To: design team
Subject: kick-off, rehabilitation glove

We need a soft pneumatic rehabilitation glove for the left hand, with its hose and a desktop air unit. The buyer is a research group that equips stroke clinics for mirror-therapy trials. A laptop reads the healthy arm and tells the glove how to move the paralysed hand. The group writes its own software, installs each set at a trial site and looks after it there. They want 20 sets a year.

What it must do:
- Fit hands 180 to 195 mm long and leave the palm free. One carer must be able to put it on a limp hand.
- Close and open each digit separately. From straight, reach at least 60° at the finger knuckles, 80° at the next joints, and 45° at the last joints of index, middle and ring; thumb 45° and 60°.
- Hold a full cup of 0.5 kg in five digits.
- Take 1 to 3 s for a full stroke of an unloaded digit, even if the software is wrong.
- Let every digit go limp when power fails, or when the wearer stops it with the other hand.
- Weigh at most 250 g on the hand, without hose, and 5 kg in all.
- Keep the air unit within 360 mm wide, 310 deep and 240 high, hose and leads aside. The hand works up to 0.8 m away.
- Let the forearm rest on the desk. A tug on the hose must not reach the fingers.
- Run on 12 V and draw 54 W, from a medically approved mains supply, and talk to a laptop's USB port.
- Let clinic staff change worn drive parts on the hand without glue or special tools.

We have the usual workshop for small-series laboratory equipment, with machining, sheet metal, welding, printing, electronics and a sewing room, and outside suppliers for castings, mouldings, springs, rubber and finishing.

# The design

**What a cup asks of a finger**

Half a kilogram over five digits is 0.1 kg, or 0.98 N, at each tip. On a straight middle finger the load sits about 88 mm from the knuckle, so the knuckle needs 0.98 × 0.088 = 0.086 N m. The next joint needs about 0.04 and the last about 0.02. The motion is harder than the load. The middle joint of a finger wants the largest angle, and the drive has to open the hand as well as close it.

The actuators go on the back of the hand, since the palm must stay free. One long chamber per finger would be simplest. But three joints at 70, 90 and 50° need 73 mm of stroke at a 20 mm lever, and a single chamber puts that stroke where it likes, over bones too. I use a short bellows over each joint, with a rigid mount on the bone between: three for index, middle and ring, two for thumb and little finger, 13 in all.

A chamber for each joint would mean 13 tubes and 39 valves. The bellows of one digit share their air instead, which makes five tubes and 15 valves. The price is that the joints of a digit can't be moved separately.

For opening I weigh a return spring against vacuum. At 90° I estimate that only 0.10 N m is left at a finger joint, and the cup takes 0.04 of it. A spring worth having would eat the rest. Vacuum costs a second pump and five more valves, but takes nothing from closing.

**Bellows and mounts**

The bellows' centre line lies 20 mm from the wearer's joint: 8.2 mm of mount, 1.5 of cloth, and the rest finger. A right angle then needs 20 × π/2 = 31 mm of stroke, from 19 to 50 mm long. Ten folds, 19 mm across the crests and 11 at the roots, have 20 flanks of 4 mm, so there is length to unfold. The crests stand 1.5 mm away from the finger, which leaves 8.0 mm on the near side and clears the cloth by 0.2. The thumb's bellows are 17 and 9.4 mm.

At the middle of the wall a finger's bellows is 14.6 mm in mean diameter, or 167 mm². At 120 kPa that pushes with 20 N, or 0.40 N m about the joint. Folds, outward bow and cloth take a share. I estimate that 0.24, 0.18 and 0.10 N m remain at 50, 70 and 90°, for a wall modulus of 100 MPa.

The bellows are blow moulded with a mean wall of 0.4 mm. Blowing gives thin, closed folds in one shot, and the material is a polyester elastomer for boots, 45 Shore D, which has that modulus; the program lists it as LDPE, the nearest grade. They are moulded with the curl of a resting hand, 25° for a finger and 38° for the thumb.

Because the bellows wear, they must come off easily. Each neck has an 8.6 mm bore and is pushed over a barbed resin nipple of 9.0. The mount is a base sewn to the cloth and a cap that snaps in. Together they squeeze the neck, which is 9.8 over the barbs, in a land of 9.6, and hold the bell at its end. The base's side walls stand free as springs. With 0.9 mm thickness, 0.5 mm deflection and 8.1 mm length, the strain is 1.5 × 0.9 × 0.5 / 8.1² = 1.0%, which PA12 takes repeatedly. Bases and caps are powder-printed, since 18 of each per set at 20 sets don't pay for a mould.

**Cloth for a limp hand**

The body is 2 mm neoprene in two halves, joined along the back of the hand and left open on the palm side under the cuff's flap, so the hand is laid in. Stretch strips run under the mounts and lengthen by up to half at full curl. The finger sleeves and the thumb's strap are 1 mm stretch knit. All are cut flat by laser and sewn; body and sleeves are sewn over lasts.

The hose ends in a webbing loop on a neoprene pad sewn to the cuff, so a tug goes to the wrist. The quick coupling lies out in the hose, where no forearm rests on it.

**Air that can only move slowly**

Each digit has a fill, a suck and a vent valve. Fill and suck are shut at rest and the vent is open, so a dead supply leaves every finger limp. The stop button cuts the rail of pumps and valves, with the same result. Speed limits in software wouldn't meet the brief, so a screwed-in orifice sits under every valve: 0.35 mm under the suck valves, and under fill and vent valves 0.3 for long fingers and 0.25 for thumb and little finger. A relief valve opens at 130 kPa.

With free vents, a digit let go from full curl would fall back toward its resting curl as fast as its folds pull it. The worst that software can do is to open suck and vent together. At full curl thumb, little finger and long finger hold about 28, 33 and 39 ml of air with their tubes, so if suction alone opens the thumb in 1.4 s, the others take about 1.6 and 1.9. With the vent open too, a long finger keeps 1.9 × 0.35² / (0.35² + 0.3²) = 1.1 s, and the little finger 1.6 × 0.35² / (0.35² + 0.25²) = 1.06. The thumb's vent helps only down to the resting curl. Even if that takes 1 of the 1.4 s, 1 × 0.35² / (0.35² + 0.25²) + 0.4 = 1.06 s are left.

The valves stand on a milled aluminium block, 62 × 160 × 25 mm, with three long galleries crossed by five channels. The walls between them are 2.5 mm. Separate valves with hoses would need dozens of fittings. Valve feet are coded by a pin, so an open-at-rest valve can't land in the wrong row.

Fifteen valves at 0.125 A, two pumps at 1.25 and the logic at 0.1 make 4.5 A, or 54 W at 12 V. If both pumps start together the current touches about 7 A, so the bought medical adapter is a 7.5 A one. One controller board switches everything and reads a pressure sensor per digit; an isolated USB to RS-485 adapter serves the laptop.

**The box**

Block, pumps and board stand on one 2 mm aluminium plate. It is lowered into the tub with block and pumps on it and held by six screws; the board follows later. The pumps sit on their own plate on soft buffers. Tub and lid are powder-printed PA12 with 3 mm walls. A folded sheet box would need brackets for every post and boss; printing includes them, and moulds of this size make no sense for 20 sets. Air enters through the floor and leaves through the lid's rear wall.

The hose is threaded through the left wall and clipped to the plate, its tubes are pushed home, and then the board goes on top and four screws from below hold the lid. On the glove, bellows and nipples are joined into five chains, leak-tested, laid into the sewn bases and capped. Service on the hand is the last step reversed.

**Against the brief**

- Fit and donning: drawn for the stated hand; to be tested on limp hands. The palm is bare beyond the cuff's flap and the gusset round the ball of the thumb, but a free palm is missed where the thumb's strap crosses it. The strap must move, or the buyer say whether it may stay.
- Separate digits: met for thumb, middle and little finger, missed in part for the other two. The thumb must open before the index curls alone, and the little finger before the ring. Both lie where the hand has them, so shifting mounts is no cheap cure; the buyer must say whether the exercises may open them first.
- Range: laid out for 70, 90 and 50°, thumb 50 and 70°; to be tested on a hand.
- Cup: 0.086 N m needed at the knuckle against an estimated 0.18 at 70°; to be tested. An upright cup also hangs by friction, with the thumb against four fingers. The thumb's 0.17 N m over 47 mm gives 3.6 N, which needs a friction coefficient of 4.9 / (2 × 3.6) = 0.68. The bare knit isn't shown to have that; grip pads on the sleeves are to be worked out. A stiffer material would lose the margin at 90° first.
- Stroke time: estimated 1.4 to 2.4 s through the orifices, and just above 1 s if wrong software opens suck and vent together; to be tested. The first degrees go faster than the average. As 6% over the limit proves nothing on estimates, suck orifices of 0.3 mm must be tried too: about 1.3 s in that case, and up to 2.6 s by suction alone.
- Limp without power, and a stop for the free hand: met while the orifices are clear, by the valves' rest positions and the stop button on its cord. Through the vents' orifices it takes an estimated 3 to 5 s from full curl, to be tested. A blocked orifice would keep its finger firm. The air comes in through a filter, but that misses what pumps and tubes shed, and the controller can't report a digit whose pressure doesn't fall once the power is gone. Each vent orifice needs a strainer on both sides, as air also flows in through it after suction; they are still to be designed.
- Mass: set about 3.9 kg and glove about 125 g, both estimates; to be weighed.
- Air unit: met, 319 mm of 360 wide over the hose collar, 277 of 310 deep over the cord gland, 181 of 240 high on its feet. The roof clears the highest tubes by some 33 mm in the middle and 13 over the pumps; a lid 25 mm taller would only add some 80 g.
- Reach: met with the hand beside the unit; 1.1 m of braid, less 0.11 m held at its ends, leaves over 0.9 m, and the hose's turn behind the wrist takes some 0.05 m of that. With the fingers pointing at the unit the hose has to turn right round, and 0.8 m is missed. The unit's braid and tubes must be longer, by a length to be worked out together with the orifices, as longer tubes slow the strokes.
- Forearm and tug: missed with the palm up, else to be tested. The coupling is out of the way and a tug goes to the cuff, but with the palm up the 19 mm hose itself lies under the wrist. Its pad and loop must move to the thumb's side, which stays off the desk, and the tubes over the hand then need new ways. With the palm up that side faces away from the unit, so the longer hose must also reach across the top of the forearm.
- Supply and laptop: met, 12 V and 54 W running, with a medical adapter and a USB plug.
- Changing bellows: no glue or special tool is needed, as a cap lifts when a side wall is levered aside with a small screwdriver; how easily clinic staff manage it is to be tested.

The folds are my main worry. I estimate 20 to 26% surface strain at full curl and 30 to 40% against a held joint, past where such an elastomer springs back fully. A thinner wall or deeper folds must bring that down; their life then has to come from a cycle test. Against a held joint they also bow outward by some 14 mm, as nothing guides them, so a guide between the mounts is needed. There are no angle sensors, so the software knows pressure and time, not position.

The longer hose and its anchor on the thumb's side aren't in the model that follows. They, the bellows' guides, the changes to folds and vents, the cup's grip and the buyer's word on the strap and on which digits open first hold up its release.

design.py (build123d, millimetres) builds the pieces and their assembly, and ends with product, the parts list, where each made piece names the folder of its shop programs. Its other words: bodies: what moves as one, the first standing still; joins: how the copies of a body hold; joints: a tree, each at 0 in the pose drawn; cables: drawn only; order: each copy with the way it comes from, and how far; show: about six seconds of the product at work; stands: false if it is held, hung or bolted down; mounted: what a wall, door or bench holds; slings: cloth or cord fast to two bodies; yearly: how many are made in a year; spec: the ratings, loads, sizes and flows of such a product; drives: what moves each axis; tools: tool points with their payload. Part 1 of 3:

FILE: design.py
"""Soft pneumatic hand rehabilitation glove, left hand, with its hose and desktop air unit."""

import functools
import math

from build123d import *


UP = (Align.CENTER, Align.CENTER, Align.MIN)
DOWN = (Align.CENTER, Align.CENTER, Align.MAX)


def placed(x, y, z, yaw=0, pitch=0, roll=0):
    return Pos(x, y, z) * Rot(0, 0, yaw) * Rot(0, pitch, 0) * Rot(roll, 0, 0)


def spot(place, x=0, y=0, z=0):
    return (place * Pos(x, y, z)).position


def way(place, x, y, z):
    return spot(place, x, y, z) - place.position


# ---------------------------------------------------------------- glove: sizes
# The hand's frame: origin in the cuff's mouth, X toward the fingers, Y toward the thumb, Z out of the palm.
HAND = placed(-374, -127, 100, 62, 1, 23)
NEOPRENE, CLOTH, TAPE, LYCRA = 2, 1.5, 1, 1  # thicknesses

# A digit's frame: X along the bellows' centre line, Z toward the finger.
LEVER = 20  # from the bellows' centre line to the wearer's joint, which is the pivot
FOLDS, CREST_R, ROOT_R = 10, 0.85, 0.4  # radii of a fold's top, and of the groove between two
BELLOWS_WALL = 0.4  # the mean: a blown wall is thicker at the roots and thinner at the crests
BELLOWS_STRAIGHT = 19  # length over a straight joint; 2 shorter, the folds lie on each other and end the extension
FINGER_BEND, THUMB_BEND = 25, 38  # each joint's curl as worn; the bellows are moulded with it
# Curl, diameters of crests and roots, and how far the crests stand to the outside of the curl, where the folds open most
THUMB_FOLDS = (THUMB_BEND, 17, 9.4, 0.6)
FINGER_FOLDS = (FINGER_BEND, 19, 11, 1.5)  # fuller on the side away from the finger, for the PIP's long stroke
NECK_D, NECK_L, BELL_D, BELL_AT, BELL_RISE = 9.4, 5, 11, 3.2, 0.4  # each neck ends in a bell, which the mount holds behind its land

# A mount is a base that is sewn on its strip and a cap that snaps into it. They shut round the necks and their nipple, so a bellows is changed without glue or thread.
MOUNT_W, MOUNT_FOOT, MOUNT_SHOULDER, MOUNT_CROWN = 17, 8.2, 2.6, 7.4
ROOT_L, THROUGH_L, TIP_L, TIP_EDGE = 16, 14, 12, 0.4
MOUNT_SEAM = 0.2  # the edges of the tip cap's end face are broken, also where it meets the base
LAND_D, LAND_L, CHAMBER_D, CHAMBER_END = 9.6, 3, 11.6, 7  # the land squeezes the neck on to its nipple, which stretches it to 9.8
CHEEK_T, CHEEK_GAP, CHEEK_FLOOR = 0.9, 0.6, 1.2  # the base's side walls stand free, and spring over the cap's latches
WINDOW_L, WINDOW_H, LATCH_H, LATCH_CATCH, LATCH_PLAY = 4, 1.4, 1, 0.5, 0.1
CAP_GAP, HEEL_L = 0.3, 1.5  # the cap bears on the necks, so it can be pressed on until it latches; an end with no neck rests on a heel
SPIGOT_D, AIR_BORE, COLLAR_PLAY = 9, 6, 0.2  # the spigot is 0.4 larger than the neck's bore, which is cut to size after blowing, and seals dry
KEY_Z = 4.6  # a flat on each nipple's collar lies on a saddle in the base, and keeps the bellows' curl toward the finger
RIDGES, RIDGE_PITCH, RIDGE_LAND, RIDGE_ROOT_D = 2, 1.4, 0.4, 8.4  # barbs on the spigot bite into the neck
BARB_D, BARB_STEM, BARB_BORE, BARB_CONE = 5, 4.4, 2.8, 4  # for tube 6 x 4
BARB_WELL_D, BARB_L = 7, 8  # the barb lies inside the root mount, safe from knocks
STITCH_D, STITCH_END, STITCH_SPAN, STITCH_SLOT, STITCH_FLOOR = 1.2, 1.5, 8, 1.4, 1.8  # two bar stitches go through the open base, sunk under the necks

STRIP_W, STRIP_TAIL = 20, 4  # a digit's first strip runs on so far behind its root mount
SEAT = MOUNT_FOOT + CLOTH  # from the bellows' centre line to the strip's inner face
WRIST_R, WRIST_FLAT = 22, 15  # the hand's section is a slot: outside radius of the body, flat at the wrist
BACK = -WRIST_R - SEAT  # the bellows' centre line over the back of the hand

# Place of the root mount's front face, curl of each joint, number of joints.
DIGITS = {
    "index": (placed(105, 32, BACK, -11), FINGER_BEND, 3),
    "middle": (placed(111, 8, BACK, -12), FINGER_BEND, 3),
    "ring": (placed(95, -11, BACK, -16), FINGER_BEND, 3),
    "little": (placed(93, -48.2, -21.8, -26, -11, -33), FINGER_BEND, 2),
    "thumb": (placed(59.5, 54, 27.5, 44.5, -28, 85), THUMB_BEND, 2),  # it stands out of the palm, and curls toward the index's tip
}
AXIS_TWIST = {"little": 30}  # its actuator sits round toward the hand's edge; the axes stay those of the finger
FINGERS, LONG_FINGERS = list(DIGITS)[:4], list(DIGITS)[:3]
# Each joint: name, offset of its axis from the middle of its bellows, full curl from straight, degrees a second.
JOINTS = {
    "index": [("MCP", -4, 70, 45), ("PIP", 5, 90, 60), ("DIP", -6, 50, 35)],
    "middle": [("MCP", -6, 70, 45), ("PIP", 6, 90, 60), ("DIP", -1, 50, 35)],
    "ring": [("MCP", -4, 70, 45), ("PIP", 5, 90, 60), ("DIP", -4, 50, 35)],
    "little": [("MCP", -2, 70, 45), ("PIP", -3, 90, 60)],
    "thumb": [("MCP", 1, 50, 35), ("IP", -4, 70, 45)],
}
# Sleeves: stations as (bellows passed, mm further on, width, depth), then the length of the round tip.
SLEEVES = {
    "finger": ([(1.7, 0, 22, 21.5), (2, 7, 22, 21), (2.5, 0, 22, 20.5), (3, 0, 22, 20), (3, 9, 21.5, 19.5)], 8),
    "little": ([(1, 1, 20.5, 20), (1, 11, 20.5, 19.5), (1.5, 0, 20.5, 19), (2, 0, 20.5, 19), (2, 8, 20, 18.5)], 8),
    "thumb": ([(0.85, 0, 23, 29), (1, 3, 23, 28.5), (1, 9, 23, 27.5), (1.1, 0, 23, 26.5), (1.4, 0, 23, 25), (1.7, 0, 22.5, 23.5), (2, 0, 22, 22), (2, 4, 21.5, 20.5), (2, 8, 21, 19)], 8),
}
SLEEVE_RUN_ON = 8  # of the last, behind the sleeve's mouth
SLEEVE_SEAM = {"finger": 8, "little": 7, "thumb": 9}  # from the strip to the back panel's edge, at the mouth
LAP_EDGE, SEAM_TUCK = 2.3, 1.5  # the palm panel's allowance, 6 to 8 wide, runs on under the back panel to so near the strip, and is stitched in two rows

# The gusset over the ball of the thumb lies flat under the thumb's root, and rolls over toward the palm.
GUSSET_SHIFT, GUSSET_ROLL, GUSSET_R = 4.5, 90, 6  # the roll starts so far beside the strip's middle
GUSSET_EDGES = [  # in the flat: across from the roll's start, and along the thumb from the root mount's front face
    [(-30, -3), (-10, 3)],  # the web
    [(-10, 3), (0, 7), (7, 15), (14, 18.5)],  # under the strip, to the sleeve
    [(14, 18.5), (12, 4), (13, -12), (16, -25), (23, -37)],  # the open palm
    [(23, -37), (14, -36), (6, -36), (0, -32), (-12, -19), (-21, -9.5), (-30, -3)],  # the seam on the body
]

BODY_ROWS = [(3, -29.5, 29.5), (17, -29.5, 29.5), (31, -29.5, 30), (45, -32, 34), (60, -39, 42), (75, -43.5, 52), (88, -45, 56), (101, -44, 51), (114, -42, 42)]  # x, little finger's edge, thumb's edge
PALM_EDGE = placed(52, 0, WRIST_R, pitch=30)  # the open palm's edge lies in this frame's XY plane
BODY_BACK, BODY_FRONT, BINDING_END = -18, (63, 72), 52  # ends in that frame; the thumb's half reaches further, under the middle finger's root mount
# The body's two halves butt along the back of the hand in a flatlock seam, which needs no allowance in neoprene. On the palm they leave a slit under the flap, so that a limp hand is laid in
BODY_SEAM, SLIT_ANGLE = -3, 3
LITTLE_HALF = Pos(0, BODY_SEAM, 0) * PALM_EDGE
THUMB_HALF = Pos(0, BODY_SEAM, -WRIST_R) * Rot(-SLIT_ANGLE, 0, 0) * Pos(0, 0, WRIST_R) * PALM_EDGE

CUFF_W, CUFF_UNDERLAP = 33, 13
FLAP_Z = WRIST_R + NEOPRENE + TAPE  # the flap's underside
FLAP_RUN, FLAP_DROOP, FLAP_R = WRIST_FLAT, 25, FLAP_Z  # flat across the wrist, then it droops with the cuff under it
FLAP_TAIL, FLAP_BACK, FLAP_FRONT = 29, 7, 56
THIN = 0.5  # woven tape: binding, size tag, the strap's facing
BINDING_W, BINDING_DROOP = 4, 20  # the cuff's binding follows the flap's droop as far as the strap
TAG_W, TAG_ARC = 8, 20
HOOK_BACK, HOOK_W, HOOK_SHORT = 13, 20, 8  # hook tape under the flap: from the cuff's mouth, width, short of the flap's end

STRAP_ANGLE = 54  # between the strap and the line across the wrist
STRAP_END = (25.5, 12.5)  # the middle of its end: beyond the start of the flap's droop, and from the cuff's mouth
STRAP_L, STRAP_WIDE, STRAP_NARROW, PATCH_L = 117, 27, 14, 27
STRAP_WAIST, STRAP_POINT = 91, 12  # narrow from here on; one slant of its point is sewn on the thumb's sleeve
STRAP_LEVEL, STRAP_RISE, STRAP_R = 6, 30, 15  # level over the flap, then it rises to the thumb
STRAP_T = LYCRA  # of the sleeves' knit, so that the thumb opens against it

TUBE_D = 6
HOSE_D, HOSE_NECK_D, HOSE_SWELL, BRAID_T, COLLAR_T = 24, 19, 280, 1, 0.6  # the braid is drawn in by the blue collar, and swells over that length
HOSE_BINDING_L = 30

# The glove's own length of hose lies in a webbing loop, on a neoprene pad behind the cuff; nothing hard comes under the forearm
ANCHOR_L, ANCHOR_BACK, ANCHOR_T, ANCHOR_WRAP, ANCHOR_EDGE, ANCHOR_CORNER = 76, 52, 3, 30, 4, 3  # the pad wraps so many degrees round each side of the wrist
BRAID_END, ANCHOR_BINDING_L, LOOP_W, LOOP_CORNER, LOOP_GAP = 12, 15, 20, 3.5, 0.2  # the braid ends so far behind the cuff's mouth, in a binding that can't pass the loop
PAD_FACE = HAND * Pos(0, 0, -WRIST_R - NEOPRENE - ANCHOR_T)
HOSE_END = PAD_FACE * Pos(-BRAID_END, 0, -CLOTH - HOSE_NECK_D / 2)  # X points toward the fingers

# The coupling lies in the hose, clear of the arm, with its latch on top and sunk between two guards
COUPLING_D, COUPLING_L, COUPLING_BARB, COUPLING_R = 27, 24, 8, 6.5
SHROUD_D, SHROUD_L = 22.7, 25  # each half has a shroud, over which its braid is stretched and bound
COUPLING = placed(-312, -388, COUPLING_D / 2)  # on the socket's rear face; X points along the hose, toward the unit


# ---------------------------------------------------------------- glove: helpers
def bellows_length(bend):
    return BELLOWS_STRAIGHT + LEVER * math.radians(bend)


def curl(bend, share=1.0):
    """The move along that share of one bellows."""
    radius, angle = bellows_length(bend) / math.radians(bend), math.radians(bend * share)
    return Pos(radius * math.sin(angle), 0, radius * (1 - math.cos(angle))) * Rot(0, -bend * share, 0)


def station(bend, passed, further=0):
    """The place on a digit after so many bellows, from its root mount's front face."""
    place, whole = Location(), math.ceil(passed) - 1
    for _ in range(whole):
        place = place * curl(bend) * Pos(THROUGH_L, 0, 0)
    return place * curl(bend, passed - max(whole, 0)) * Pos(further, 0, 0)


def on_digit(name, passed, further=0):
    root, bend, _ = DIGITS[name]
    return HAND * root * station(bend, passed, further)


def bellows_place(name, k):
    """Where the digit's bellows number k, from 0, leaves the mount behind it."""
    return on_digit(name, k, THROUGH_L if k else 0)


def bellows_middle(name, k):
    return bellows_place(name, k) * curl(DIGITS[name][1], 0.5)


def roll_length(angle, radius, t):
    return math.radians(abs(angle)) * (radius + t / 2)


def roll_move(angle, radius, t):
    """The move through one roll of a cloth that lies on z = 0; a positive angle turns up."""
    centre = radius + t if angle > 0 else -radius
    return Pos(0, 0, centre) * Rot(0, -angle, 0) * Pos(0, 0, -centre)


def lay(runs, t):
    """Runs are (flat length, angle, inside radius); gives the rolls as (start in the flat, angle, radius), and where the last one ends."""
    rolls, x = [], 0
    for flat, angle, radius in runs:
        rolls.append((x + flat, angle, radius))
        x += flat + roll_length(angle, radius, t)
    return rolls, x


def wrapped(pattern, t, rolls):
    """A flat cloth pattern, rolled across its X."""
    face = pattern.face()
    box = face.bounding_box()

    def across(x):
        cut = Edge.make_line((x, box.min.Y - 1), (x, box.max.Y + 1)) & face
        ends = [v.Y for v in cut.vertices()]
        return Face(Wire.make_polygon([(0, min(ends), 0), (0, max(ends), 0), (0, max(ends), t), (0, min(ends), t)]))

    def flat(x0, x1):
        return Solid.extrude((face & Pos((x0 + x1) / 2, box.center().Y) * Rectangle(x1 - x0, box.size.Y + 2)).face(), (0, 0, t))

    place, x, lengths = Location(), box.min.X - 1, []
    for start, angle, radius in rolls:
        run = roll_length(angle, radius, t)
        lengths.append(place * flat(x, start))
        place = place * Pos(start, 0, 0)
        steps = [across(start + run * k / 6) for k in range(7)]
        if all((s.center() - steps[0].center()).length + abs(s.area - steps[0].area) < 1e-6 for s in steps):
            axis = Axis((0, 0, radius + t), (0, -1, 0)) if angle > 0 else Axis((0, 0, -radius), (0, 1, 0))
            lengths.append(place * Solid.revolve(steps[0], abs(angle), axis))
        else:
            lengths.append(place * Solid.make_loft([(roll_move(angle * k / 6, radius, t) * s).outer_wire() for k, s in enumerate(steps)]))
        x = start + run
        place = place * roll_move(angle, radius, t) * Pos(-x, 0, 0)
    lengths.append(place * flat(x, box.max.X + 1))
    with BuildPart() as cloth:
        add(lengths)
    return cloth.part


# ---------------------------------------------------------------- bellows and mounts
def bellows_form(folds, inside=False, beyond=0):
    """The folded outside of one bellows or the room in it, about its middle, with its bells drawn on so far beyond their length."""
    bend, crest_d, root_d, offset = folds
    wall, turns = BELLOWS_WALL * inside, [math.radians(a) for a in (-80, -40, 0, 40, 80)]
    crest, root = CREST_R - wall, ROOT_R + wall

    def groove(k, turns):
        floor = (root_d if 0 < k < FOLDS else NECK_D) / 2 - wall
        return [(curl(bend, k / FOLDS) * Pos(root * math.sin(a), 0, 0), floor + root * (1 - math.cos(a))) for a in turns]

    neck = [(BELL_AT + wall, NECK_D / 2 - wall), (BELL_AT + BELL_RISE + wall, BELL_D / 2 - wall), (NECK_L + beyond, BELL_D / 2 - wall)]
    rings = [(Pos(-x, 0, 0), r) for x, r in neck[::-1]]
    for fold in range(FOLDS):
        rings += groove(fold, turns[2:])
        rings += [(curl(bend, (fold + 0.5) / FOLDS) * Pos(crest * math.sin(a), 0, -offset), crest_d / 2 - CREST_R + crest * math.cos(a)) for a in turns]
        rings += groove(fold + 1, turns[:2])
    rings += [(curl(bend) * Pos(x, 0, 0), r) for x, r in [(0, NECK_D / 2 - wall), *neck]]
    return Solid.make_loft([curl(bend, 0.5).inverse() * place * Wire.make_circle(r, Plane.YZ) for place, r in rings], ruled=True)


def bellows(folds):
    with BuildPart() as part:
        add(bellows_form(folds))
        add(bellows_form(folds, True, 1), mode=Mode.SUBTRACT)
    return part.part


def make_finger_bellows():
    return bellows(FINGER_FOLDS)


def make_thumb_bellows():
    return bellows(THUMB_FOLDS)


def along_x(*profile):
    """A round part from its half section, as (x, radius)."""
    with BuildPart() as part:
        with BuildSketch():
            Polygon(*profile, align=None)
        revolve(axis=Axis.X)
    return part.part


def mount_room(length):
    """What base and cap leave free, from x = 0: a land for each neck, a chamber for the bells and the nipple's collar, and at the root a way for the tube."""
    socket = [(0, 0), (0, LAND_D / 2 + TIP_EDGE), (TIP_EDGE, LAND_D / 2), (LAND_L, LAND_D / 2), (LAND_L, CHAMBER_D / 2)]
    front = [(length - x, r) for x, r in socket]
    if length == THROUGH_L:
        return along_x(*front, *socket[::-1])
    if length == TIP_L:
        return along_x((CHAMBER_END, 0), (CHAMBER_END, CHAMBER_D / 2), *socket[::-1])
    wall = length - CHAMBER_END
    return along_x(*front, (wall, CHAMBER_D / 2), (wall, BARB_WELL_D / 2), (TIP_EDGE, BARB_WELL_D / 2), (0, BARB_WELL_D / 2 + TIP_EDGE), (0, 0))


CHEEK_Y = MOUNT_W / 2 - CHEEK_T


def mount_base(length):
    """A trough between two cheeks, each with a window for a latch."""
    room, bell = mount_room(length), NECK_L + COLLAR_PLAY
    saddle = (length - CHAMBER_END if length == ROOT_L else bell, CHAMBER_END if length == TIP_L else length - bell)
    with BuildPart() as base:
        with BuildSketch(Plane.YZ) as section:
            with Locations((0, (MOUNT_FOOT - MOUNT_SHOULDER) / 2)):
                Rectangle(MOUNT_W, MOUNT_FOOT + MOUNT_SHOULDER)
            fillet(section.vertices().group_by(Axis.Y)[-1], 1)
            Rectangle(2 * CHEEK_Y, MOUNT_SHOULDER, align=(Align.CENTER, Align.MAX), mode=Mode.SUBTRACT)
            with GridLocations(2 * CHEEK_Y - CHEEK_GAP, 0, 2, 1):
                SlotOverall(2 * (MOUNT_FOOT - CHEEK_FLOOR), CHEEK_GAP, rotation=90, mode=Mode.SUBTRACT)
            chamfer(section.vertices().group_by(Axis.Y)[0].sort_by(Axis.X)[1:3], TIP_EDGE)  # lead-in for the latches
        extrude(amount=length)
        add(room, mode=Mode.SUBTRACT)
        with Locations(({ROOT_L: HEEL_L, THROUGH_L: 0, TIP_L: -HEEL_L}[length], 0, 0)):
            Box(length, 2 * CHEEK_Y, CAP_GAP, align=(Align.MIN, Align.CENTER, Align.MIN), mode=Mode.SUBTRACT)
        with Locations((sum(saddle) / 2, 0, KEY_Z + LATCH_PLAY)):
            Box(saddle[1] - saddle[0], SPIGOT_D, CHAMBER_D / 2 - KEY_Z, align=UP)
        with Locations((length / 2, 0, -LATCH_H - LATCH_PLAY)):
            with GridLocations(0, MOUNT_W - CHEEK_T, 1, 2):
                Box(WINDOW_L, CHEEK_T, WINDOW_H, align=UP, mode=Mode.SUBTRACT)
        with Locations(*[(x, 0, MOUNT_FOOT - STITCH_FLOOR) for x in (STITCH_END, length - STITCH_END)]):
            Box(STITCH_SLOT, STITCH_SPAN + STITCH_SLOT, MOUNT_FOOT, align=DOWN, mode=Mode.SUBTRACT)
            with GridLocations(0, STITCH_SPAN, 1, 2):
                Cylinder(STITCH_D / 2, STITCH_FLOOR, align=UP, mode=Mode.SUBTRACT)
    return base.part


def mount_cap(length):
    """An arch with a latch at each side; it lifts out when a cheek is levered aside."""
    room, reach = mount_room(length), CHEEK_Y + LATCH_CATCH
    with BuildPart() as cap:
        with BuildSketch(Plane.YZ):
            Circle(MOUNT_CROWN)
            split(bisect_by=Plane.XZ)
        extrude(amount=length)
        if length == TIP_L:
            edges = cap.faces().sort_by(Axis.X)[-1].edges()
            chamfer(edges, MOUNT_SEAM)
        with BuildSketch(Plane.YZ.offset(length / 2)):
            Polygon((CHAMBER_D / 2, 0), (CHAMBER_D / 2, -LATCH_H), (reach, -LATCH_H), (reach, MOUNT_SEAM - LATCH_H), (CHEEK_Y, 0), align=None)
            mirror(about=Plane.YZ)
        extrude(amount=WINDOW_L / 2 - 2 * LATCH_PLAY, both=True)
        add(room, mode=Mode.SUBTRACT)
    return cap.part


def make_root_mount():
    return mount_base(ROOT_L)


def make_through_mount():
    return mount_base(THROUGH_L)


def make_tip_mount():
    return mount_base(TIP_L)


def make_root_cap():
    return mount_cap(ROOT_L)


def make_through_cap():
    return mount_cap(THROUGH_L)


def make_tip_cap():
    return mount_cap(TIP_L)


COLLAR_R, COLLAR_END = CHAMBER_D / 2 - COLLAR_PLAY, CHAMBER_END - COLLAR_PLAY


def spigot():
    """Its half section, from the bore at the mount's face over the barbs to the collar that the neck stops on."""
    ridge = [(RIDGE_PITCH - RIDGE_LAND, SPIGOT_D / 2), (RIDGE_PITCH, SPIGOT_D / 2), (RIDGE_PITCH, RIDGE_ROOT_D / 2)]
    barbs = [(k * RIDGE_PITCH + x, r) for k in range(RIDGES) for x, r in ridge]
    return [(0, AIR_BORE / 2), (0, RIDGE_ROOT_D / 2 - TIP_EDGE), *barbs, (NECK_L, RIDGE_ROOT_D / 2), (NECK_L, COLLAR_R)]


def nipple(*profile):
    body = along_x(*profile)
    with BuildPart() as part:
        add(body)
        split(bisect_by=Plane.XY.offset(KEY_Z), keep=Keep.BOTTOM)
    return part.part


def make_through_nipple():
    return nipple(*[(THROUGH_L - x, r) for x, r in spigot()], *spigot()[::-1])


def make_tip_plug():
    return nipple((NECK_L, AIR_BORE / 2), (NECK_L, 0), (COLLAR_END, 0), (COLLAR_END, COLLAR_R), *spigot()[::-1])


def make_root_nipple():
    collar = ROOT_L - COLLAR_END
    end = collar - BARB_L
    barb = [(collar, COLLAR_R), (collar, BARB_STEM / 2), (end + BARB_CONE, BARB_STEM / 2), (end + BARB_CONE, BARB_D / 2), (end, BARB_STEM / 2 - 0.2), (end, BARB_BORE / 2)]
    return nipple(*[(ROOT_L - x, r) for x, r in spigot()], *barb, (ROOT_L - NECK_L, BARB_BORE / 2), (ROOT_L - NECK_L, AIR_BORE / 2))


# ---------------------------------------------------------------- strips and sleeves
def strip_flat(bend, first=False, tip=False):
    """The stretch panel over one joint: from behind the root mount or the middle of a mount, to the middle of the next or to the tip."""
    rolls, end = lay([(0, bend, bellows_length(bend) / math.radians(bend) - SEAT)], CLOTH)
    back = ROOT_L + STRIP_TAIL if first else THROUGH_L / 2
    with BuildSketch() as pattern:
        with Locations((-back, 0)):
            Rectangle(back + end + (TIP_L if tip else THROUGH_L / 2), STRIP_W, align=(Align.MIN, Align.CENTER))
        if first or tip:
            fillet(pattern.vertices().group_by(Axis.X)[-1 if tip else 0], 2)
    return pattern.sketch, CLOTH, rolls


def make_knuckle_strip():
    return wrapped(*strip_flat(FINGER_BEND, first=True))


def make_finger_strip():
    return wrapped(*strip_flat(FINGER_BEND))


def make_finger_tip_strip():
    return wrapped(*strip_flat(FINGER_BEND, tip=True))


def make_thumb_strip():
    return wrapped(*strip_flat(THUMB_BEND, first=True))


def make_thumb_tip_strip():
    return wrapped(*strip_flat(THUMB_BEND, tip=True))


def finger_section(width, depth, less):
    """Round toward the palm, fuller toward the strip, and fuller still inside the cloth, whose wall is even."""
    points = []
    for k in range(16):
        c, s = math.cos(k * math.pi / 8), math.sin(k * math.pi / 8)
        power = 2 / (2.1 if s > 0 else 2.9 + less / 7)
        points.append((0, width / 2 * math.copysign(abs(round(c, 9)) ** power, c), depth / 2 * math.copysign(abs(round(s, 9)) ** power, s)))
    ring = Edge.make_spline(points, periodic=True, parameters=list(range(17)))
    return Wire([ring.trim(0, 0.5), ring.trim(0.5, 1)])


def finger_form(name, less, before):
    """A sleeve's outside, or its last if less is the cloth; the mouth lies in x = 0, and the form runs on behind it."""
    (rows, tip), bend = SLEEVES[name], THUMB_BEND if name == "thumb" else FINGER_BEND
    home = station(bend, *rows[0][:2]).inverse()
    rings = [(home * station(bend, passed, further) * Pos(0, 0, SEAT + d / 2), w - 2 * less, d - 2 * less) for passed, further, w, d in rows]
    last, w, d = rings[-1]
    rings[:0] = [(Pos(-before * share, 0, 0) * rings[0][0], *rings[0][1:]) for share in (1, 0.5)]
    for angle in (25, 45, 62, 75, 84):
        a = math.radians(angle)
        rings.append((last * Pos((tip - less) * math.sin(a), 0, 0), w * math.cos(a), d * math.cos(a)))
    return Solid.make_loft([place * finger_section(w, d, less) for place, w, d in rings])


def tucked_form(name, less, before):
    """The palm panel's outside or its last: toward the seam it draws in, to pass under the back panel."""
    seam = Plane.XY.offset(SEAT + SLEEVE_SEAM[name] + less / 4)
    shown = split(finger_form(name, less, before), seam.offset(SEAM_TUCK), Keep.TOP)
    tucked = split(finger_form(name, less + LYCRA, before), seam, Keep.BOTTOM)
    return shown + Solid.make_loft([half.faces().filter_by(Plane.XY)[0].outer_wire() for half in (tucked, shown)], ruled=True) + tucked


def sleeve_panel(name, back):
    """The back of a sleeve, or the panel over pad and tip, which laps under it all along their seam."""
    form = finger_form if back else tucked_form
    outside, inside = form(name, 0, SLEEVE_RUN_ON), form(name, LYCRA, SLEEVE_RUN_ON + 1)
    with BuildPart() as part:
        add(outside)
        add(inside, mode=Mode.SUBTRACT)
        split(bisect_by=Plane.YZ)
        split(bisect_by=Plane.XY.offset(SEAT + (SLEEVE_SEAM[name] if back else LAP_EDGE)), keep=Keep.BOTTOM if back else Keep.TOP)
    return part.part


def sleeve_place(name, like):
    return on_digit(name, *SLEEVES[like][0][0][:2])


def make_finger_sleeve_back():
    return sleeve_panel("finger", True)


def make_finger_sleeve():
    return sleeve_panel("finger", False)


def make_little_sleeve_back():
    return sleeve_panel("little", True)


def make_little_sleeve():
    return sleeve_panel("little", False)


def make_thumb_sleeve_back():
    return sleeve_panel("thumb", True)


def make_thumb_sleeve():
    return sleeve_panel("thumb", False)


# ---------------------------------------------------------------- body, cuff and strap
def hand_form(less, half):
    """The body's outside, or the hand last if less is the neoprene, in the frame of that half."""
    rings = []
    for k, (x, y0, y1) in enumerate(BODY_ROWS):
        a, b = BODY_ROWS[max(k - 1, 0)], BODY_ROWS[min(k + 1, len(BODY_ROWS) - 1)]
        y0, y1 = (y + side * less * math.hypot(1, (b[i] - a[i]) / (b[0] - a[0])) for y, i, side in ((y0, 1, 1), (y1, 2, -1)))
        with BuildSketch(Plane.YZ.offset(x)) as ring:
            with Locations(((y0 + y1) / 2, 0)):
                SlotOverall(y1 - y0, 2 * (WRIST_R - less))
        rings.append(half.inverse() * ring.sketch.face().outer_wire())
    return Solid.make_loft(rings)


def hand_layer(half, outside, inside, front, depth):
    with BuildPart() as part:
        with Locations((BODY_BACK, 0, 0)):
            Box(front - BODY_BACK, 100, depth, align=(Align.MIN, Align.MIN if half is THUMB_HALF else Align.MAX, Align.MAX))
        add(hand_form(outside, half), mode=Mode.INTERSECT)
        add(hand_form(inside, half), mode=Mode.SUBTRACT)
    return part.part


def make_glove_body():
    return hand_layer(LITTLE_HALF, 0, NEOPRENE, BODY_FRONT[0], 100)


def make_glove_body_thumb_side():
    return hand_layer(THUMB_HALF, 0, NEOPRENE, BODY_FRONT[1], 100)


def make_palm_binding():
    return hand_layer(LITTLE_HALF, -TAPE, 0, BINDING_END, BINDING_W)


def gusset_flat():
    with BuildSketch() as pattern:
        with BuildLine():
            for edge in GUSSET_EDGES:
                Spline(*[(across, -along) for across, along in edge])
        make_face()
    return pattern.sketch, CLOTH, [(0, GUSSET_ROLL, GUSSET_R)]


def make_thumb_gusset():
    return wrapped(*gusset_flat())


GUSSET_PLACE = placed(0, GUSSET_SHIFT, SEAT, 90)


# The cuff's pattern: X runs round the wrist from the underlap's end to the flap's, Y along the arm.
CUFF_PLACE = placed(0, CUFF_UNDERLAP - WRIST_FLAT / 2, WRIST_R, -90)
TAG_PLACE = placed(12, WRIST_FLAT / 2 - 1, FLAP_Z + NEOPRENE, 90)


def cuff_runs(proud):
    """Round the little finger's side, the back and the thumb's side, and over the underlap; for a layer that lies proud of the cuff's inside."""
    return [(CUFF_UNDERLAP, -180, WRIST_R + proud), (WRIST_FLAT, -180, (WRIST_R + FLAP_Z) / 2 + proud), (FLAP_RUN, -FLAP_DROOP, FLAP_R + proud)]


def cuff_outline(t, proud):
    rolls, tail = lay(cuff_runs(proud), t)
    droop = rolls[2][0]
    top = droop - FLAP_RUN
    with BuildSketch() as pattern:
        with BuildLine():
            Polyline((top, CUFF_W), (0, CUFF_W), (0, 0), (top, 0))
            Spline((top, 0), (droop, FLAP_BACK - 2), (tail + FLAP_TAIL - 8, FLAP_BACK + 8), (tail + FLAP_TAIL, 32), (tail + FLAP_TAIL - 10, FLAP_FRONT - 6), (droop, FLAP_FRONT), tangents=((1, 0), (-1, 0)))
            Spline((droop, FLAP_FRONT), (top, CUFF_W), tangents=((-1, 0), (-1, 0)))
        make_face()
    return pattern.sketch, rolls


def cuff_flat():
    pattern, rolls = cuff_outline(NEOPRENE, 0)
    return pattern, NEOPRENE, rolls


def make_cuff():
    return wrapped(*cuff_flat())


def binding_flat():
    outline, runs = cuff_outline(THIN, NEOPRENE)[0], cuff_runs(NEOPRENE)
    rolls, end = lay([*runs[:2], (FLAP_RUN, -BINDING_DROOP, FLAP_R + NEOPRENE)], THIN)
    with BuildSketch() as pattern:
        add(outline)
        add(Pos(0, BINDING_W) * outline, mode=Mode.SUBTRACT)
        Rectangle(end + 0.5, CUFF_W, align=(Align.MIN, Align.CENTER), mode=Mode.INTERSECT)
    return pattern.sketch, THIN, rolls


def make_cuff_binding():
    return wrapped(*binding_flat())


def flap_binding_flat():
    """Round the flap's end, from the strap's patch on; the droop starts at x = 0."""
    outline, rolls = cuff_outline(THIN, NEOPRENE)
    outline = Pos(-rolls[2][0], 0) * outline
    with BuildSketch() as pattern:
        add(outline)
        with Locations(Pos(0, -0.7 * BINDING_W) * Pos(-BINDING_W, 0)):
            add(outline, mode=Mode.SUBTRACT)
        with Locations((-1, STRAP_END[1] + STRAP_WIDE / 2)):
            Rectangle(2 * FLAP_TAIL, FLAP_FRONT, align=(Align.MIN, Align.MIN), mode=Mode.INTERSECT)
    return pattern.sketch, THIN, [(0, *rolls[2][1:])]


def make_flap_binding():
    return wrapped(*flap_binding_flat())


def tag_flat():
    rolls, end = lay([(1, -TAG_ARC, (WRIST_R + FLAP_Z) / 2 + NEOPRENE)], THIN)
    with BuildSketch() as pattern:
        Rectangle(end + 1, TAG_W, align=(Align.MIN, Align.MIN))
    return pattern.sketch, THIN, rolls


def make_size_tag():
    return wrapped(*tag_flat())


def cuff_tape_flat():
    rolls, end = lay([(0, -FLAP_DROOP, FLAP_R - TAPE)], TAPE)
    with BuildSketch() as pattern:
        with Locations((-CUFF_UNDERLAP, HOOK_BACK)):
            RectangleRounded(CUFF_UNDERLAP + end + FLAP_TAIL - HOOK_SHORT, HOOK_W, 6, align=(Align.MIN, Align.MIN))
    return pattern.sketch, TAPE, rolls


def make_cuff_hook_tape():
    return wrapped(*cuff_tape_flat())


def over_flap(proud):
    """The frame on the flap where it starts to droop, for a layer that lies proud of its outside; X runs across the wrist."""
    return placed(0, WRIST_FLAT / 2 - FLAP_RUN, FLAP_Z + NEOPRENE + proud, -90)


def strap_outline(droop, length):
    """The strap's last so many mm, in a pattern whose droop starts at x = droop."""
    with BuildSketch() as pattern:
        with Locations(Location((droop + STRAP_END[0], STRAP_END[1]), 180 - STRAP_ANGLE)):
            side = [(0, STRAP_WIDE / 2), (PATCH_L, STRAP_WIDE / 2), (STRAP_WAIST, STRAP_NARROW / 2), (STRAP_L - STRAP_POINT, STRAP_NARROW / 2), (STRAP_L, 0.5)]
            side = [p for p in side if p[0] <= length]
            Polygon(*[(x, -y) for x, y in side], *side[::-1], align=None)
        fillet(pattern.vertices().sort_by(Axis.Y)[:1] + pattern.vertices().sort_by(Axis.X)[-1:], 3)
    return pattern.sketch


def strap_flat():
    rolls, _ = lay([(0, STRAP_RISE, STRAP_R), (STRAP_LEVEL, -FLAP_DROOP, FLAP_R + NEOPRENE + TAPE)], STRAP_T)
    return strap_outline(rolls[1][0], STRAP_L), STRAP_T, rolls


def make_thumb_strap():
    return wrapped(*strap_flat())


STRAP_PLACE = over_flap(TAPE) * Pos(-STRAP_LEVEL, 0, 0) * roll_move(STRAP_RISE, STRAP_R, STRAP_T).inverse()


def patch_flat(t, proud):
    return strap_outline(0, PATCH_L), t, [(0, -FLAP_DROOP, FLAP_R + NEOPRENE + proud)]


def make_strap_hook_tape():
    return wrapped(*patch_flat(TAPE, 0))


def make_strap_facing():
    return wrapped(*patch_flat(THIN, TAPE + STRAP_T))


def anchor_flat():
    """The pad's X runs round the back of the wrist, and its Y along the arm from the cuff's mouth."""
    side = (-ANCHOR_WRAP, WRIST_R + NEOPRENE)
    rolls, end = lay([(ANCHOR_EDGE, *side), (WRIST_FLAT, *side)], ANCHOR_T)
    with BuildSketch() as pattern:
        with Locations((0, -ANCHOR_BACK)):
            RectangleRounded(end + ANCHOR_EDGE, ANCHOR_L, ANCHOR_CORNER, align=(Align.MIN, Align.MIN))
    return pattern.sketch, ANCHOR_T, rolls


def make_hose_anchor():
    return wrapped(*anchor_flat())


ANCHOR_PLACE = PAD_FACE * placed(0, -WRIST_FLAT / 2, ANCHOR_T, 90, 0, 180) * roll_move(-ANCHOR_WRAP, WRIST_R + NEOPRENE, ANCHOR_T).inverse() * Pos(-ANCHOR_EDGE, 0, 0)


def loop_flat():
    """Webbing round the braid, with both ends bar-tacked on the pad."""
    leg = HOSE_NECK_D / 2 - LOOP_CORNER
    rolls, end = lay([(leg, 90, LOOP_CORNER), (leg, 180, HOSE_NECK_D / 2), (leg, 90, LOOP_CORNER)], CLOTH)
    with BuildSketch() as pattern:
        Rectangle(end + leg - LOOP_GAP, LOOP_W, align=(Align.MIN, Align.MAX))
    return pattern.sketch, CLOTH, rolls


def make_hose_loop():
    return wrapped(*loop_flat())


LOOP_PLACE = PAD_FACE * placed(-BRAID_END - ANCHOR_BINDING_L, 0, 0, 90, 0, 180)


# ---------------------------------------------------------------- air unit: sizes
# The unit's front wall lies in y = 0, its middle in x = 0.
FOOT_H, FOOT_D, FOOT_SEAT = 8, 15, 2.2
UNIT_W, UNIT_D, UNIT_H, WALL, EDGE_R = 304, 250, 173, 3, 2
SIDE_R, SHOULDER_R, CROWN_R = 168, 80, 240
WAIST_Z, SEAM_Z = FOOT_H + 68, FOOT_H + 103
LIP_T, LIP_H, LIP_PLAY, LEAD_IN = 2, 5, 0.5, 0.4
POSTS = [(x, y) for x in (-120, 120) for y in (13, UNIT_D - 13)]
POST_D, POST_SLOT, WELL_D, WELL_FLOOR, BOSS_D = 14, 5.6, 10, 2.5, 11
FEET = [(x, y) for x in (-100, 100) for y in (35, UNIT_D - 35)]
VENT_W, VENT_L, VENT_PITCH, VENTS, VENT_Z = 3, 36, 9, 12, 143
M3_CLEAR, M4_CLEAR, M25_CORE, M3_CORE, M4_CORE = 3.4, 4.5, 2.05, 2.5, 3.3
INSERT_M3, INSERT_M4 = (4, 4), (5, 6)  # the hole that each asks, and its length; the knurl, 0.6 larger, melts in and is left off
CLINCH_M4, CLINCH_M5 = (5.4, 7.9), (6.4, 8.7)  # shank, body

# Inside the unit
PLATE_T, PLATE_W, PLATE_D, PLATE_Z = 2, 256, 206, FOOT_H + 12
DECK = PLATE_Z + PLATE_T
PLATE_SCREWS = [(x, y) for x in (-120, 48, 120) for y in (29, UNIT_D - 29)]
MIDDLE = UNIT_D / 2

BLOCK_W, BLOCK_L, BLOCK_H, BLOCK_X = 62, 160, 25, 2
BLOCK = Pos(BLOCK_X, MIDDLE, DECK)
ROW_PITCH, STATION_PITCH = 20, 30
ROWS = [-ROW_PITCH, 0, ROW_PITCH]  # over the pressure, vacuum and exhaust galleries: fill, suck and vent valves
STATIONS = [STATION_PITCH * k for k in range(-2, 3)]
GALLERY_D, GALLERY_Z, CHANNEL_D, CHANNEL_Z = 8.8, 9.5, 4.2, 18.5
G18, G18_PITCH, G18_DEPTH = 9.73, 0.907, 10  # G1/8 to ISO 228
M5_DEPTH, SILENCER_DEPTH, SILENCER_Y = 6, 8, 12
PORT_D, PORT_Y = 2, 3  # each valve joins the port to its gallery at +y and the port to its channel at -y
VALVE_TURN = dict(zip(ROWS, (0, 180, 180)))  # a valve's inlet faces the higher pressure: the gallery in the fill row, the finger in the other two
# An orifice under each valve sets the digit's speed, whatever the pumps and the program do: a full stroke takes 1.4 to 2.4 s, and over 1 s with suck and vent open together. A vent's orifice has the size of its digit's fill
ORIFICE_THREAD, ORIFICE_L, ORIFICE_SUNK, ORIFICE_TAP = 3, 4, 1.5, 7
LONG_FILL_D, SHORT_FILL_D, SUCK_D = 0.3, 0.25, 0.35  # thumb and little finger have two bellows, and take less air
OUTLET_DIGITS = ["thumb", "index", "middle", "ring", "little"]  # from the front
VALVE_SCREW_Y, VALVE_THREAD, VALVE_DRILL = 10.5, 6, 7.5
BLOCK_SCREWS, BLOCK_THREAD, BLOCK_DRILL = [(x, y) for x in (-10, 10) for y in (-70, 70)], 8, 10.5
VALVE_W, VALVE_L, VALVE_FLANGE, VALVE_COIL, VALVE_PLUG_H, VALVE_WAY = 15, 27, 9, 30, 7, 2.5
CODE_X, CODE_Y, CODE_DEPTH = 5, 6.5, 3  # a pin under each valve, to the right on the closed kind and to the left on the open: it seats only in its own row, one way round
RING_BORE, RING_CORD, RING_SEAT = 3, 1, 0.8  # an O-ring round each port, squeezed by a fifth as the valve seats on the block
RING_D = RING_BORE + 2 * RING_CORD
FITTING_H, ELBOW_H, ELBOW_REACH, TUBE_IN, SENSOR_L = 19, 14, 21, 17, 18

PUMP_X, PUMP_PLATE_W, PUMP_PLATE_L = 96, 72, 180
BUFFER_D, BUFFER_WAIST, BUFFER_H, BUFFER_STUD = 15, 8, 15, 10  # the pumps float on them at 27 Hz, under half their speed
BUFFERS = [(x, y) for x in (-26, 26) for y in (-82, 82)]
PUMP_PLATE = Pos(PUMP_X, MIDDLE, DECK + BUFFER_H)
MOTOR_D, MOTOR_L, CRANK_L, HEAD_H, PUMP_GAP, PUMP_BARB = 36, 57, 34, 16, 4, 10
PUMP_PORTS = (10, 24)
PUMPS = [PUMP_PLATE * Rot(0, 0, turn) * Pos(0, -PUMP_GAP - CRANK_L, PLATE_T + MOTOR_D / 2) for turn in (0, 180)]  # pressure, vacuum
CLAMP_T, CLAMP_W, CLAMP_Y, CLAMP_SCREW_X, CLAMP_BEND, CLAMP_CORNER = 1.5, 20, 62, 30, 1.5, 2
LINER_T, LINER_SQUEEZED, LINER_LEG = 3, 2, 8

BOARD_W, BOARD_L, BOARD_T, BOARD_CORNER, STANDOFF_H = 80, 170, 1.6, 3, 50
BOARD = Pos(-88, MIDDLE, DECK + STANDOFF_H)
BOARD_HOLES, BOARD_HOLE_D, POWER_PIN_D = [(x, y) for x in (-35, 35) for y in (-80, -15, 80)], 3.2, 1.7
PLUG_KINDS = {  # JST XH and VH: ways, pitch, depth, height; each job has a plug of its own
    "valve": (6, 2.5, 5.75, 10), "link": (4, 2.5, 5.75, 10), "signal": (3, 2.5, 5.75, 10), "pump": (2, 2.5, 5.75, 10), "power": (2, 3.96, 7, 14), "stop": (3, 3.96, 7, 14),
}
PLUGS = {  # kind, place on the board, turn
    "J1": ("power", -22, 77, 0), "J2": ("stop", 0, 77, 0), "J3": ("link", -34, 31.25, 90), "J4": ("pump", 26, -76, 90), "J5": ("pump", 26, 80, 90),
    **{f"J{11 + k}": ("valve", 34, y, 90) for k, y in enumerate(STATIONS)},
    **{f"J{21 + k}": ("signal", -34, y, 90) for k, y in enumerate((-66, -53, -40, -27, -3))},
}

CLIP_T, CLIP_LINER, CLIP_W = 0.8, 1.5, 12
HOSE_CLIP, LEAD_CLIP = (18, 17, 293), (5, 11, 263)  # P-clips: bore, axis to screw, arc of the rubber
LEAD_BUNDLE_D, LEAD_SLEEVE_L = 4.5, 32  # five wires, bound by a sleeve that the clip squeezes
HOSE_ENTRY = placed(-158, 107, DECK + CLIP_T + CLIP_LINER + HOSE_CLIP[0] / 2, 57)  # the blue collar's outer end; X points into the unit
COLLAR_L, HOSE_HOLE, HOSE_CLIP_AT = 74, 21, 64
HOSE_CLIP_PLACE = HOSE_ENTRY * Pos(HOSE_CLIP_AT, 0, DECK - HOSE_ENTRY.position.Z) * Rot(0, 0, -90)
HOSE_WAY = [(-189, 45, 25), (-202, -56, 13.5), (-192, -165, 13), (-178, -240, 13), (-186, -335, 13)]
GLOVE_HOSE_WAY = [(-425, -362, 20), (-455, -285, 48)]  # the loop back under the forearm
LEAD_Y, GROMMET_Z, GROMMET_HOLE = 212, DECK + 2, 12
LEAD_CLIP_PLACE = placed(-106, LEAD_Y, DECK, -90)


def on_left_wall(y, z):
    """A frame on the outside of the left wall, with Z pointing out."""
    lean = math.asin((WAIST_Z - z) / SIDE_R)
    return Pos(SIDE_R - UNIT_W / 2 - SIDE_R * math.cos(lean), y, z) * Rot(0, -90 - math.degrees(lean), 0)


def on_rear_wall(x, z):
    return Pos(x, UNIT_D, z) * Rot(-90, 0, 0)


GROMMET = on_left_wall(LEAD_Y, GROMMET_Z)
STOP_GLAND, SWITCH, FUSE = on_rear_wall(84, 88), on_rear_wall(-62, 50), on_rear_wall(-92, 50)
GLAND_HOLE, GLAND_H, GLAND_THREAD, FUSE_HOLE = 20.4, 27, 10, 12.5  # M20 x 1.5 to EN 62444
SWITCH_CUT, SWITCH_PANEL = (19.4, 13), 2  # 0.2 longer than its 19.2 x 13, as the switch asks in a panel over 1.5
FUSE_DEEP, SWITCH_DEEP, TAB_L = 26, 12.5, 7.5

# The stop button stands on the desk, on a cord that reaches the wearer's free hand, and is struck downward
STOP, STOP_W, STOP_BASE_H, STOP_H, STOP_COLLAR, STOP_RISE = Pos(290, -130, 0), 68, 32, 53, 11, 39
STOP_ENTRY = STOP * Pos(0, STOP_W / 2, (STOP_BASE_H + WALL) / 2) * Rot(-90, 0, 0)
STOP_CORD_D = 7  # two cores of 0.75 mm2
STOP_CORD_WAY = [(150, 345), (262, 305), (390, 240), (400, 110), (310, 30)]

USB_ADAPTER, USB_L, USB_W, USB_H, TERMINAL_L = placed(-217, 211, 0, -4), 50, 24, 13, 12
DC_JOINT, DC_D, DC_SOCKET_L, DC_PLUG_L = placed(-176, 269, 6, 115), 12, 31, 37
ADAPTER, ADAPTER_SIZE = placed(-236, 396, 0, -15), (145, 60, 32)  # its lead runs behind the laptop


# ---------------------------------------------------------------- housing
def loaf(inset):
    """The unit's section, so far inside its skin: five arcs over a flat base."""
    side, crown = Vector(UNIT_W / 2 - SIDE_R, WAIST_Z), Vector(0, FOOT_H + UNIT_H - CROWN_R)
    a, b, span = SIDE_R - SHOULDER_R, CROWN_R - SHOULDER_R, crown - side
    along = (a * a - b * b + span.length**2) / (2 * span.length)
    shoulder = side + span.normalized() * along + Vector(-span.Y, span.X).normalized() * math.sqrt(a * a - along * along)
    base = Vector(side.X + math.sqrt((SIDE_R - inset) ** 2 - (WAIST_Z - FOOT_H - inset) ** 2), FOOT_H + inset)
    low, high = side + (shoulder - side).normalized() * (SIDE_R - inset), crown + (shoulder - crown).normalized() * (CROWN_R - inset)
    left = lambda p: (-p.X, p.Y)
    with BuildSketch() as section:
        with BuildLine():
            Line(left(base), base)
            RadiusArc(base, low, inset - SIDE_R)
            RadiusArc(low, high, inset - SHOULDER_R)
            RadiusArc(high, left(high), inset - CROWN_R)
            RadiusArc(left(high), left(low), inset - SHOULDER_R)
            RadiusArc(left(low), left(base), inset - SIDE_R)
        make_face()
    return Plane.XZ.offset(-inset) * section.sketch


@functools.cache
def housing_form(inset):
    with BuildPart() as form:
        extrude(loaf(inset), amount=UNIT_D - 2 * inset, dir=(0, 1, 0))
        if not inset:
            fillet(form.faces().filter_by(Plane.XZ).edges(), EDGE_R)
    return form.part


def layer(z0, z1):
    return Solid.make_box(2 * UNIT_W, 2 * UNIT_D, z1 - z0, Plane((-UNIT_W, -UNIT_D / 2, z0)))


def insert_hole(size):
    r, deep = size[0] / 2, size[1] + 1.5
    return turned((0, -deep), (r, -deep), (r, -LEAD_IN), (r + LEAD_IN, 0), (0, 0))

def make_tub():
    # Tub and lid are sintered nylon, as they are too large for the resin printer
    floor, lip, plate_hole, foot_hole = FOOT_H + WALL, WALL + LIP_PLAY, insert_hole(INSERT_M4), insert_hole(INSERT_M3)
    with BuildPart() as tub:
        add(housing_form(0) & layer(0, SEAM_Z))
        add(housing_form(WALL) & layer(0, SEAM_Z - LIP_H), mode=Mode.SUBTRACT)
        add(housing_form(lip) & layer(SEAM_Z, SEAM_Z + LIP_H))  # the lip that locates the lid
        add(housing_form(lip + LIP_T) & layer(SEAM_Z - LIP_H, SEAM_Z + LIP_H), mode=Mode.SUBTRACT)
        chamfer(tub.faces().filter_by(Plane.XY).sort_by(Axis.Z)[-1].outer_wire().edges(), 2 * LEAD_IN)
        with BuildSketch(Plane.XY.offset(floor)):  # posts for the lid's screws, tied to the end walls
            for x, y in POSTS:
                with Locations((x, y)):
                    Circle(POST_D / 2)
                with Locations((x, y + math.copysign(POST_D / 2 + 1, y - MIDDLE))):
                    Rectangle(WALL, POST_D / 2)
        extrude(amount=SEAM_Z - floor)
        with Locations(*[(x, y, FOOT_H) for x, y in POSTS]):
            Cylinder(WELL_D / 2, SEAM_Z - WELL_FLOOR - FOOT_H, align=UP, mode=Mode.SUBTRACT)
        with BuildSketch(Plane.XY.offset(SEAM_Z)):  # slots toward the middle take up unlike shrinkage; the lid's inserts bear on their sides
            for x, y in POSTS:
                with Locations((x, y)):
                    SlotOverall(POST_SLOT, M4_CLEAR, rotation=math.degrees(math.atan2(y - MIDDLE, x)))
        extrude(amount=-WELL_FLOOR, mode=Mode.SUBTRACT)
        with Locations(*[(x, y, PLATE_Z) for x, y in PLATE_SCREWS]):
            Cylinder(BOSS_D / 2, PLATE_Z - floor, align=DOWN)
            add(plate_hole, mode=Mode.SUBTRACT)
        with Locations(*[(x, y, FOOT_H) for x, y in FEET]):
            Cylinder(BOSS_D / 2, INSERT_M3[1] + 3, align=UP)
            add(foot_hole, rotation=(180, 0, 0), mode=Mode.SUBTRACT)
        with BuildSketch(Plane.XY.offset(FOOT_H)):  # cooling air comes in through the floor
            with Locations((PUMP_X - VENT_L / 2, MIDDLE)):
                with GridLocations(0, VENT_PITCH, 1, VENTS):
                    SlotOverall(VENT_L, VENT_W)
        extrude(amount=WALL, mode=Mode.SUBTRACT)
        with Locations(HOSE_ENTRY * Rot(0, 90, 0)):
            Cylinder(HOSE_HOLE / 2, 2 * HOSE_CLIP_AT, mode=Mode.SUBTRACT)
        for place, d in ((GROMMET, GROMMET_HOLE), (STOP_GLAND, GLAND_HOLE), (FUSE, FUSE_HOLE)):
            with Locations(place):
                Cylinder(d / 2, 2 * WALL + 1, mode=Mode.SUBTRACT)
        with Locations(SWITCH):
            Box(*SWITCH_CUT, 2 * WALL, mode=Mode.SUBTRACT)
        with Locations(SWITCH * Pos(0, 0, -SWITCH_PANEL)):
            Box(SWITCH_CUT[0] + 6, SWITCH_CUT[1] + 6, WALL, align=DOWN, mode=Mode.SUBTRACT)
    return tub.part


def make_lid():
    post_hole = insert_hole(INSERT_M4)
    with BuildPart() as lid:
        with BuildSketch(Plane.XY.offset(SEAM_Z)):
            with Locations(*POSTS):
                Circle(BOSS_D / 2)
        extrude(amount=UNIT_H / 2)
        with Locations(*[(x, y + math.copysign(POST_D / 2 + 1, y - MIDDLE), SEAM_Z + LIP_H + 1) for x, y in POSTS]):
            Box(WALL, POST_D / 2, UNIT_H / 2, align=UP)
        add(housing_form(WALL / 2), mode=Mode.INTERSECT)
        add((housing_form(0) - housing_form(WALL)) & layer(SEAM_Z, FOOT_H + UNIT_H + 1))
        with Locations(*[(x, y, SEAM_Z) for x, y in POSTS]):
            add(post_hole, rotation=(180, 0, 0), mode=Mode.SUBTRACT)
        with BuildSketch(Plane(on_rear_wall(0, VENT_Z))):  # warm air leaves at the back
            with GridLocations(VENT_PITCH, 0, VENTS, 1):
                SlotOverall(VENT_L, VENT_W, rotation=90)
        extrude(amount=-WALL, mode=Mode.SUBTRACT)
    return lid.part


# ---------------------------------------------------------------- chassis
def clip_screw(place, clip):
    return spot(place, clip[1])


def base_plate_flat():
    holes = [(M4_CLEAR, Vector(p)) for p in PLATE_SCREWS]
    holes += [(M4_CLEAR, spot(BLOCK, *p)) for p in BLOCK_SCREWS] + [(M4_CLEAR, spot(PUMP_PLATE, *p)) for p in BUFFERS]
    holes += [(M3_CLEAR, spot(BOARD, *p)) for p in BOARD_HOLES]
    holes += [(CLINCH_M5[0], clip_screw(*c)) for c in ((HOSE_CLIP_PLACE, HOSE_CLIP), (LEAD_CLIP_PLACE, LEAD_CLIP))]
    with BuildSketch() as pattern:
        with Locations((0, MIDDLE)):
            RectangleRounded(PLATE_W, PLATE_D, 5)
        for d, p in holes:
            with Locations((p.X, p.Y)):
                Circle(d / 2, mode=Mode.SUBTRACT)
        with Locations((PUMP_X - 4, MIDDLE)):  # cooling air rises to the pumps
            RectangleRounded(VENT_L + 8, VENT_PITCH * VENTS, 8, mode=Mode.SUBTRACT)
    return pattern.sketch, PLATE_T, []


def make_base_plate():
    with BuildPart() as plate:
        extrude(base_plate_flat()[0], amount=PLATE_T)
    return plate.part


CLAMP_SCREWS = [(x, y) for x in (-CLAMP_SCREW_X, CLAMP_SCREW_X) for y in (-CLAMP_Y, CLAMP_Y)]


def pump_plate_flat():
    with BuildSketch() as pattern:
        RectangleRounded(PUMP_PLATE_W, PUMP_PLATE_L, 5)
        with Locations(*BUFFERS):
            Circle(M4_CLEAR / 2, mode=Mode.SUBTRACT)
        with Locations(*CLAMP_SCREWS):
            Circle(CLINCH_M4[0] / 2, mode=Mode.SUBTRACT)
    return pattern.sketch, PLATE_T, []


def make_pump_plate():
    with BuildPart() as plate:
        extrude(pump_plate_flat()[0], amount=PLATE_T)
    return plate.part


CLAMP_R = MOTOR_D / 2 + LINER_SQUEEZED


def make_pump_clamp():
    """A saddle over the motor; its feet stand on z = 0."""
    outer, toe = CLAMP_R + CLAMP_T, CLAMP_R + CLAMP_T + CLAMP_BEND
    knee, axis = CLAMP_T + CLAMP_BEND, MOTOR_D / 2
    with BuildPart() as clamp:
        with BuildSketch(Plane.XZ):
            with BuildLine():
                Polyline((toe, 0), (PUMP_PLATE_W / 2, 0), (PUMP_PLATE_W / 2, CLAMP_T), (toe, CLAMP_T))
                RadiusArc((toe, CLAMP_T), (outer, knee), CLAMP_BEND)
                Line((outer, knee), (outer, axis))
                RadiusArc((outer, axis), (0, axis + outer), -outer)
                Line((0, axis + outer), (0, axis + CLAMP_R))
                RadiusArc((0, axis + CLAMP_R), (CLAMP_R, axis), CLAMP_R)
                Line((CLAMP_R, axis), (CLAMP_R, knee))
                RadiusArc((CLAMP_R, knee), (toe, 0), -knee)
            make_face()
            mirror(about=Plane.YZ)
        extrude(amount=CLAMP_W / 2, both=True)
        ends = clamp.edges().filter_by(Axis.Z).group_by(Axis.X)
        fillet(ends[0] + ends[-1], CLAMP_CORNER)
        with GridLocations(2 * CLAMP_SCREW_X, 0, 2, 1):
            Cylinder(M4_CLEAR / 2, 2 * CLAMP_T, mode=Mode.SUBTRACT)
    return clamp.part


def liner_flat():
    rolls, end = lay([(LINER_LEG, -180, CLAMP_R - LINER_T)], LINER_T)
    with BuildSketch() as pattern:
        Rectangle(end + LINER_LEG, CLAMP_W, align=(Align.MIN, Align.CENTER))
    return pattern.sketch, LINER_T, rolls


def make_clamp_liner():
    return wrapped(*liner_flat())


# ---------------------------------------------------------------- valve block
VALVES = [(x, y) for y in STATIONS for x in ROWS]
PORTS = [(x, y + side * PORT_Y) for x, y in VALVES for side in (-1, 1)]
VALVE_SCREWS = [(x, y + side * VALVE_SCREW_Y) for x, y in VALVES for side in (-1, 1)]
ORIFICE_PORTS = [(x, y + PORT_Y) for x, y in VALVES]


def valve_place(x, y, z=0):
    return placed(x, y, BLOCK_H + z, VALVE_TURN[x])


CODE_HOLES = [spot(valve_place(x, y), -CODE_X if x == ROWS[2] else CODE_X, CODE_Y) for x, y in VALVES]


def block_side(side, y, z):
    """A frame on the block's left (-1) or right (1) face, with Z pointing out."""
    return Pos(side * BLOCK_W / 2, y, z) * Rot(0, 90 * side, 0)


def block_end(side, x):
    """A frame on a gallery's front (-1) or rear (1) mouth, with Z pointing out and X up."""
    return Location(Plane((x, side * BLOCK_L / 2, GALLERY_Z), x_dir=(0, 0, 1), z_dir=(0, side, 0)))
